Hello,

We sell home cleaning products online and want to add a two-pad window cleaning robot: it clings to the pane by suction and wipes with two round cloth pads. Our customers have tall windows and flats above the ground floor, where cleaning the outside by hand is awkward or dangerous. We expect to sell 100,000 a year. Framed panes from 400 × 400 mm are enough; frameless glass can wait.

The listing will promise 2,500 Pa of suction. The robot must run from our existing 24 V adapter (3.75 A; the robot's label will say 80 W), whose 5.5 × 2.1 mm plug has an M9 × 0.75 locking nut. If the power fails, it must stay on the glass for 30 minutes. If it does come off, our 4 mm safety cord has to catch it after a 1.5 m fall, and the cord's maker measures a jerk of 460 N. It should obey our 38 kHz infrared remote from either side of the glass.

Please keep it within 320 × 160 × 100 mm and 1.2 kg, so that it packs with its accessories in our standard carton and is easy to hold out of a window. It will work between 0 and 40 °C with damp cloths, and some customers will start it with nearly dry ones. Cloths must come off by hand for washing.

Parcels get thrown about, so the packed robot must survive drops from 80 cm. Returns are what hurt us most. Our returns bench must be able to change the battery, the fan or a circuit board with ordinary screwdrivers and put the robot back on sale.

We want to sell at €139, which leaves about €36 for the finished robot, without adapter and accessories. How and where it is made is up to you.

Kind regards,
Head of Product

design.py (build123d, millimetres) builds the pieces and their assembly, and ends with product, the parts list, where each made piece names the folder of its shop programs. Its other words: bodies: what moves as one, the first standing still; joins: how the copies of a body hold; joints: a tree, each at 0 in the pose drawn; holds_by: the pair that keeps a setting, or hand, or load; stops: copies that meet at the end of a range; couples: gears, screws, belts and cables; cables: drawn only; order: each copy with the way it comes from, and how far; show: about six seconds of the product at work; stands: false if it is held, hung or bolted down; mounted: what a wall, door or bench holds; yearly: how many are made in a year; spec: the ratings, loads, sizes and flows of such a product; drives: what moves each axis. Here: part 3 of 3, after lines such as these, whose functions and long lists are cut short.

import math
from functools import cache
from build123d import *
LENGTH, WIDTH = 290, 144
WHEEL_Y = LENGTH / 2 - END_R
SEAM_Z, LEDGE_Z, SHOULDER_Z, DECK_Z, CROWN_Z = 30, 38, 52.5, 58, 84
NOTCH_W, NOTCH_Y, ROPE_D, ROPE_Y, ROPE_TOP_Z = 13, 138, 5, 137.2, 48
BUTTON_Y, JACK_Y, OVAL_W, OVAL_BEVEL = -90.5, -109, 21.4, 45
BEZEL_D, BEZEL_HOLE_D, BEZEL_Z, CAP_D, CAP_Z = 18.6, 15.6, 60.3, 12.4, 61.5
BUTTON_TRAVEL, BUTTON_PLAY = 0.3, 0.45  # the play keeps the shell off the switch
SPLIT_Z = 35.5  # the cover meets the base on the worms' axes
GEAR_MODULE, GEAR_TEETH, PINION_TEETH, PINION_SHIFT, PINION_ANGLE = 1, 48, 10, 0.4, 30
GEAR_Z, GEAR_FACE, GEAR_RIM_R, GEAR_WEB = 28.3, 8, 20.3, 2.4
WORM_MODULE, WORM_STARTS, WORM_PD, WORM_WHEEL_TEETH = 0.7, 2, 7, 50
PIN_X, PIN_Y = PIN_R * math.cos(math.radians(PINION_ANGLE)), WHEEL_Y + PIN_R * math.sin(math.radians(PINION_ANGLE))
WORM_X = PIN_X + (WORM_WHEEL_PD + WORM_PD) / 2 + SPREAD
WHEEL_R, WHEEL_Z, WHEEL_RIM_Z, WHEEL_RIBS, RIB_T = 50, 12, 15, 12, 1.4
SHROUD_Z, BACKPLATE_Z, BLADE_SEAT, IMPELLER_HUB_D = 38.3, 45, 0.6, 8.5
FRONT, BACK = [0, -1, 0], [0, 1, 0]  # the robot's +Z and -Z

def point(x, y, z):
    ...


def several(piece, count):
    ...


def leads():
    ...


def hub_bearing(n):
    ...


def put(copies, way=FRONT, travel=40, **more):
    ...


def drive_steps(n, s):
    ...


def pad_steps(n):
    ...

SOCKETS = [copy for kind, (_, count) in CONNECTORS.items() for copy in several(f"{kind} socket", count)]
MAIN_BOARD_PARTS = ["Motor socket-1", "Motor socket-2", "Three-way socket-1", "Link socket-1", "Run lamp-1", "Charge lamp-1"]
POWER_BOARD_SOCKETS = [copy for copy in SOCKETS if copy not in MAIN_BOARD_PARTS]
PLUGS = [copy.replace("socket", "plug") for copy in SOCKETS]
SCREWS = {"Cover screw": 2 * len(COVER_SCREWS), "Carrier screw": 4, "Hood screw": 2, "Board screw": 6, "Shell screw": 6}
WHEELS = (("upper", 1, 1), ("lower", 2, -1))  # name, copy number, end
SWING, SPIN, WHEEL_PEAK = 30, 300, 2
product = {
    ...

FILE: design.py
    "joins": [
        *[[copy, "Top shell-1", "glue"] for copy in ("Indicator window-1", "Centre disc-1", "Label-1", "Button ring-1")],
        *[[copy, "Top shell-1", "weld"] for copy in several("Side grille", 2) + several("End grille", 2)],
        *[[copy, "Base tray-1", "glue"] for copy in ("Receiver window-1", "Hub seal-1", "Hub seal-2")],
        *[[copy, "Battery-1", "glue"] for copy in several("Battery pad", 2)],
        ["Underside receiver-1", "Receiver window-1", "glue"],
        *[[copy, "Inner cover-1", "glue"] for copy in ("Duct gasket-1", "Sensor gasket-1")],
        ["Fan gasket-1", "Fan carrier-1", "glue"],
        ["Button cap-1", "Switch plunger-1", "press"],
        ["Impeller shroud-1", "Impeller-1", "weld"],
        *[[copy, "Main board-1", "solder"] for copy in MAIN_BOARD_PARTS],
        *[[copy, "Power board-1", "solder"] for copy in POWER_BOARD_SOCKETS + ["Switch-1"]],
        *[[plug, socket, "press"] for plug, socket in zip(PLUGS, SOCKETS)],  # friction latches, which pull out by hand
        *[join for n in (1, 2) for join in (
            [f"Hub bearing outer ring-{n}", "Base tray-1", "press"],
            [f"Hub bearing outer ring-{n + 2}", "Inner cover-1", "press"],
            [f"Hub bearing inner ring-{n}", f"Output gear-{n}", "press"],
            [f"Hub bearing inner ring-{n + 2}", f"Output gear-{n}", "press"],
            [f"Hub insert-{n}", f"Output gear-{n}", "press"],  # melted in with a hot tip
            [f"Gear pin-{n}", "Base tray-1", "press"],
            [f"Worm wheel-{n}", f"Pinion-{n}", "press"],
            [f"Worm-{n}", f"Wheel motor shaft-{n}", "press"],
            [f"Worm bearing inner ring-{n}", f"Worm-{n}", "press"],
            [f"Cleaning ring-{n}", f"Wheel-{n}", "snap"],
            [f"Cloth hem-{n}", f"Cloth-{n}", "sew"])],
    ],
    "joints": [
        {"name": "lower wheel", "type": "hinge", "on": "lower pad", "moves": "body", "at": point(0, -WHEEL_Y, SPLIT_Z), "axis": BACK},
        {"name": "upper wheel", "type": "hinge", "on": "body", "moves": "upper pad", "at": point(0, WHEEL_Y, SPLIT_Z), "axis": FRONT},
        *[{"name": f"{name} pinion", "type": "hinge", "on": "body", "moves": f"{name} cluster", "at": point(s * PIN_X, s * PIN_Y, GEAR_Z), "axis": FRONT} for name, _, s in WHEELS],
        *[{"name": f"{name} motor", "type": "hinge", "on": "body", "moves": f"{name} worm", "at": point(s * WORM_X, s * PIN_Y, SPLIT_Z), "axis": [0, 0, -s]} for name, _, s in WHEELS],
        {"name": "fan", "type": "hinge", "on": "body", "moves": "impeller", "at": point(0, 0, BACKPLATE_Z), "axis": FRONT},
        {"name": "button", "type": "slide", "on": "body", "moves": "button", "at": point(0, BUTTON_Y, CAP_Z), "axis": BACK, "range": [0, BUTTON_TRAVEL], "holds_by": "hand"},  # the switch's own spring returns it
    ],
    "stops": [
        {"joint": "button", "at": BUTTON_TRAVEL, "between": ["Switch plunger-1", "Switch-1"]},
    ],
    "couples": [couple for name, n, _ in WHEELS for couple in (
        {"follows": f"{name} pinion", "drive": f"{name} wheel", "ratio": -GEAR_TEETH / PINION_TEETH, "between": [f"Pinion-{n}", f"Output gear-{n}"]},
        {"follows": f"{name} motor", "drive": f"{name} pinion", "ratio": WORM_WHEEL_TEETH / WORM_STARTS, "between": [f"Worm-{n}", f"Worm wheel-{n}"]})],
    # A pad needs friction x 33 N x 0.0645 m, and 0.06 N m for its felt: 1.02 N m at a friction of 0.45, 1.3 N m at 0.58, 2 N m at 0.9.
    # The drive gives 0.017 N m x 25 x 4.8 x 68% x 95% = 1.3 N m at 70 rpm, and 2 N m at the bridges' limit of 1.4 A.
    # Tooth roots at 1.3 N m: output gear 17 MPa, worm wheel 12 MPa. Each can loses 6 W at most, in the jet from the fan's housing: 40 K of rise.
    # At rest the bridges short the motors, and the two pads' grip keeps the body from swinging.
    "drives": [
        *[{"joint": f"{name} wheel", "by": [f"Wheel motor-{n}", f"Wheel motor shaft-{n}"], "rated": 1.3, "peak": WHEEL_PEAK, "speed": 420} for name, n, _ in WHEELS],
        {"joint": "fan", "by": ["Fan motor-1", "Fan motor shaft-1"], "rated": 0.018, "peak": 0.03, "speed": 120000},
    ],
    # Rails
    #   VIN   24 V 3.75 A from the adapter: jack, four-wire supply lead, 5 A fuse on the power board.
    #         Walking takes fan 1.9 + spinning pad 0.93 + slow pivot pad 0.3 + controller 0.04 = 3.2 A, 76 W; the charger adds 0.23 A
    #   VBAT  14.8 V 1000 mAh pack, three-wire lead with the thermistor. A CN3704 charges it at 0.3 A to 16.8 V, between 0 and 50 C, in 4 hours.
    #         It runs the fan at 14500 rpm and the controller for 43 minutes
    #   VM    the higher of the two, through the adapter's ideal diode, or the battery's switch and diode: fan socket, and link lead (2.8 A at most on its 3 A pins)
    #   +3V3  0.3 A from the main board's step-down converter
    # Loads and inputs
    #   wheel motors    0.93 A, 1.4 A peak   a DRV8870 bridge with shunt each, main board, two wires each; only one wheel peaks at a time, at 75% duty
    #   fan motor       1.9 A                its own driver; supply, speed command, run and speed signal by the five-core lead
    #   button          power board; wakes the power switch, and by the link lead tells the controller to stop the wheels while the fan runs on
    #   battery check   by the link lead the controller pauses the charger and reads the pack's volts; it won't start on a flat or missing pack
    #   gyro, pressure sensor, front receiver, buzzer and lamps are on the main board; the underside receiver has a three-core lead
    "cables": leads(),
    "order": [
        {"put": ["Base tray-1"]},
        put(several("Hub seal", 2), BACK, 15),
        put(["Receiver window-1"]), put(["Underside receiver-1"]),
        put(hub_bearing(1)), put(hub_bearing(2)),
        *[step for _, n, s in WHEELS for step in drive_steps(n, s)],
        {"group": "cover", "steps": [{"put": ["Inner cover-1"]}, put(["Duct gasket-1"], BACK, 15), put(["Sensor gasket-1"], travel=15)]},  # the gaskets are stuck on from their liners
        put(["@cover"]), put(several("Cover screw", SCREWS["Cover screw"])),
        {"group": "fan", "steps": [
            {"put": ["Fan carrier-1"]},
            put(["Fan gasket-1"], BACK, 15),
            put(["Fan motor-1", "Fan motor shaft-1"]),
            put(several("Fan motor screw", 3), BACK, 20),
            {"group": "impeller", "steps": [{"put": ["Impeller-1"]}, put(["Impeller shroud-1"], BACK, 15)]},
            put(["@impeller"], BACK, 20), put(["Impeller nut-1"], BACK, 15)]},
        put(["@fan"]), put(several("Carrier screw", 4)),
        put(["Exhaust hood-1"]), put(several("Hood screw", 2)),
        {"group": "main board", "steps": [{"put": ["Main board-1"]}, put(MAIN_BOARD_PARTS, travel=15)]},
        put(["@main board"]),
        {"group": "power board", "steps": [{"put": ["Power board-1"]}, put(POWER_BOARD_SOCKETS, travel=15), put(["Switch-1", "Switch plunger-1"], travel=15), put(["Button cap-1"], travel=15)]},
        put(["@power board"]), put(several("Board screw", 6)),
        {"group": "battery", "steps": [{"put": ["Battery-1"]}, put(["Battery pad-1"], BACK, 15), put(["Battery pad-2"], travel=15)]},  # the pads stick to the pack alone, so it lifts out again
        put(["@battery"]),
        put([plug for plug in PLUGS if plug != "Supply plug-1"], travel=25),  # each plug comes on its lead
        {"group": "shell", "steps": [
            {"put": ["Top shell-1"]},
            put(several("Side grille", 2) + several("End grille", 2), BACK, 45),
            put(["Indicator window-1", "Centre disc-1", "Label-1", "Button ring-1"], travel=30),
            put(["Jack-1"], BACK), put(["Jack nut-1"], travel=30)]},
        put(["Supply plug-1"], travel=25),  # with the shell lying beside the tray
        put(["@shell"], travel=60), put(several("Shell screw", 6), BACK),
        *pad_steps(1), *pad_steps(2),
    ],

    "show": [
        {"move": {"button": BUTTON_TRAVEL}, "seconds": 0.3},
        {"move": {"button": 0, "fan": 720}, "light": True, "seconds": 0.5},
        {"move": {"lower wheel": SWING, "upper wheel": SPIN, "fan": 2520}, "seconds": 1.2},
        {"move": {"lower wheel": -SWING, "upper wheel": -SPIN, "fan": 5400}, "seconds": 2},
        {"move": {"lower wheel": SWING / 2, "upper wheel": SPIN / 2, "fan": 7560}, "seconds": 1.5},
        {"move": {"lower wheel": 0, "upper wheel": 0, "fan": 8640}, "seconds": 0.8},
    ],
    "stands": False,
    "mounted": ["Cloth-2"],  # nothing fastens it: 2500 Pa press each cloth on the glass with 33 N
    "spec": {
        "size": [WIDTH, None, LENGTH], "grams": 950, "volts": 24, "watts": 80, "run_hours": 0.5,
        # The wheels' peak torque, the vacuum on a wheel, and the jerk of the safety rope after a fall of 1.5 m
        "loads": [{"joint": "upper wheel", "newton_metres": WHEEL_PEAK}, {"on": "Wheel-1", "newtons": 33, "way": BACK, "at": point(0, WHEEL_Y + WHEEL_R - 1, WHEEL_Z)},
                  {"on": "Base tray-1", "newtons": 460, "way": [0, 0, 1], "at": point(0, ROPE_Y + ROPE_D / 2, SEAM_Z)}],
        "flows": [{"of": "air", "bar": 0.025, "in": point(-28, s * WHEEL_Y, 6), "out": point(34, 0, 62), "bore": 5} for s in (1, -1)],
    },
}
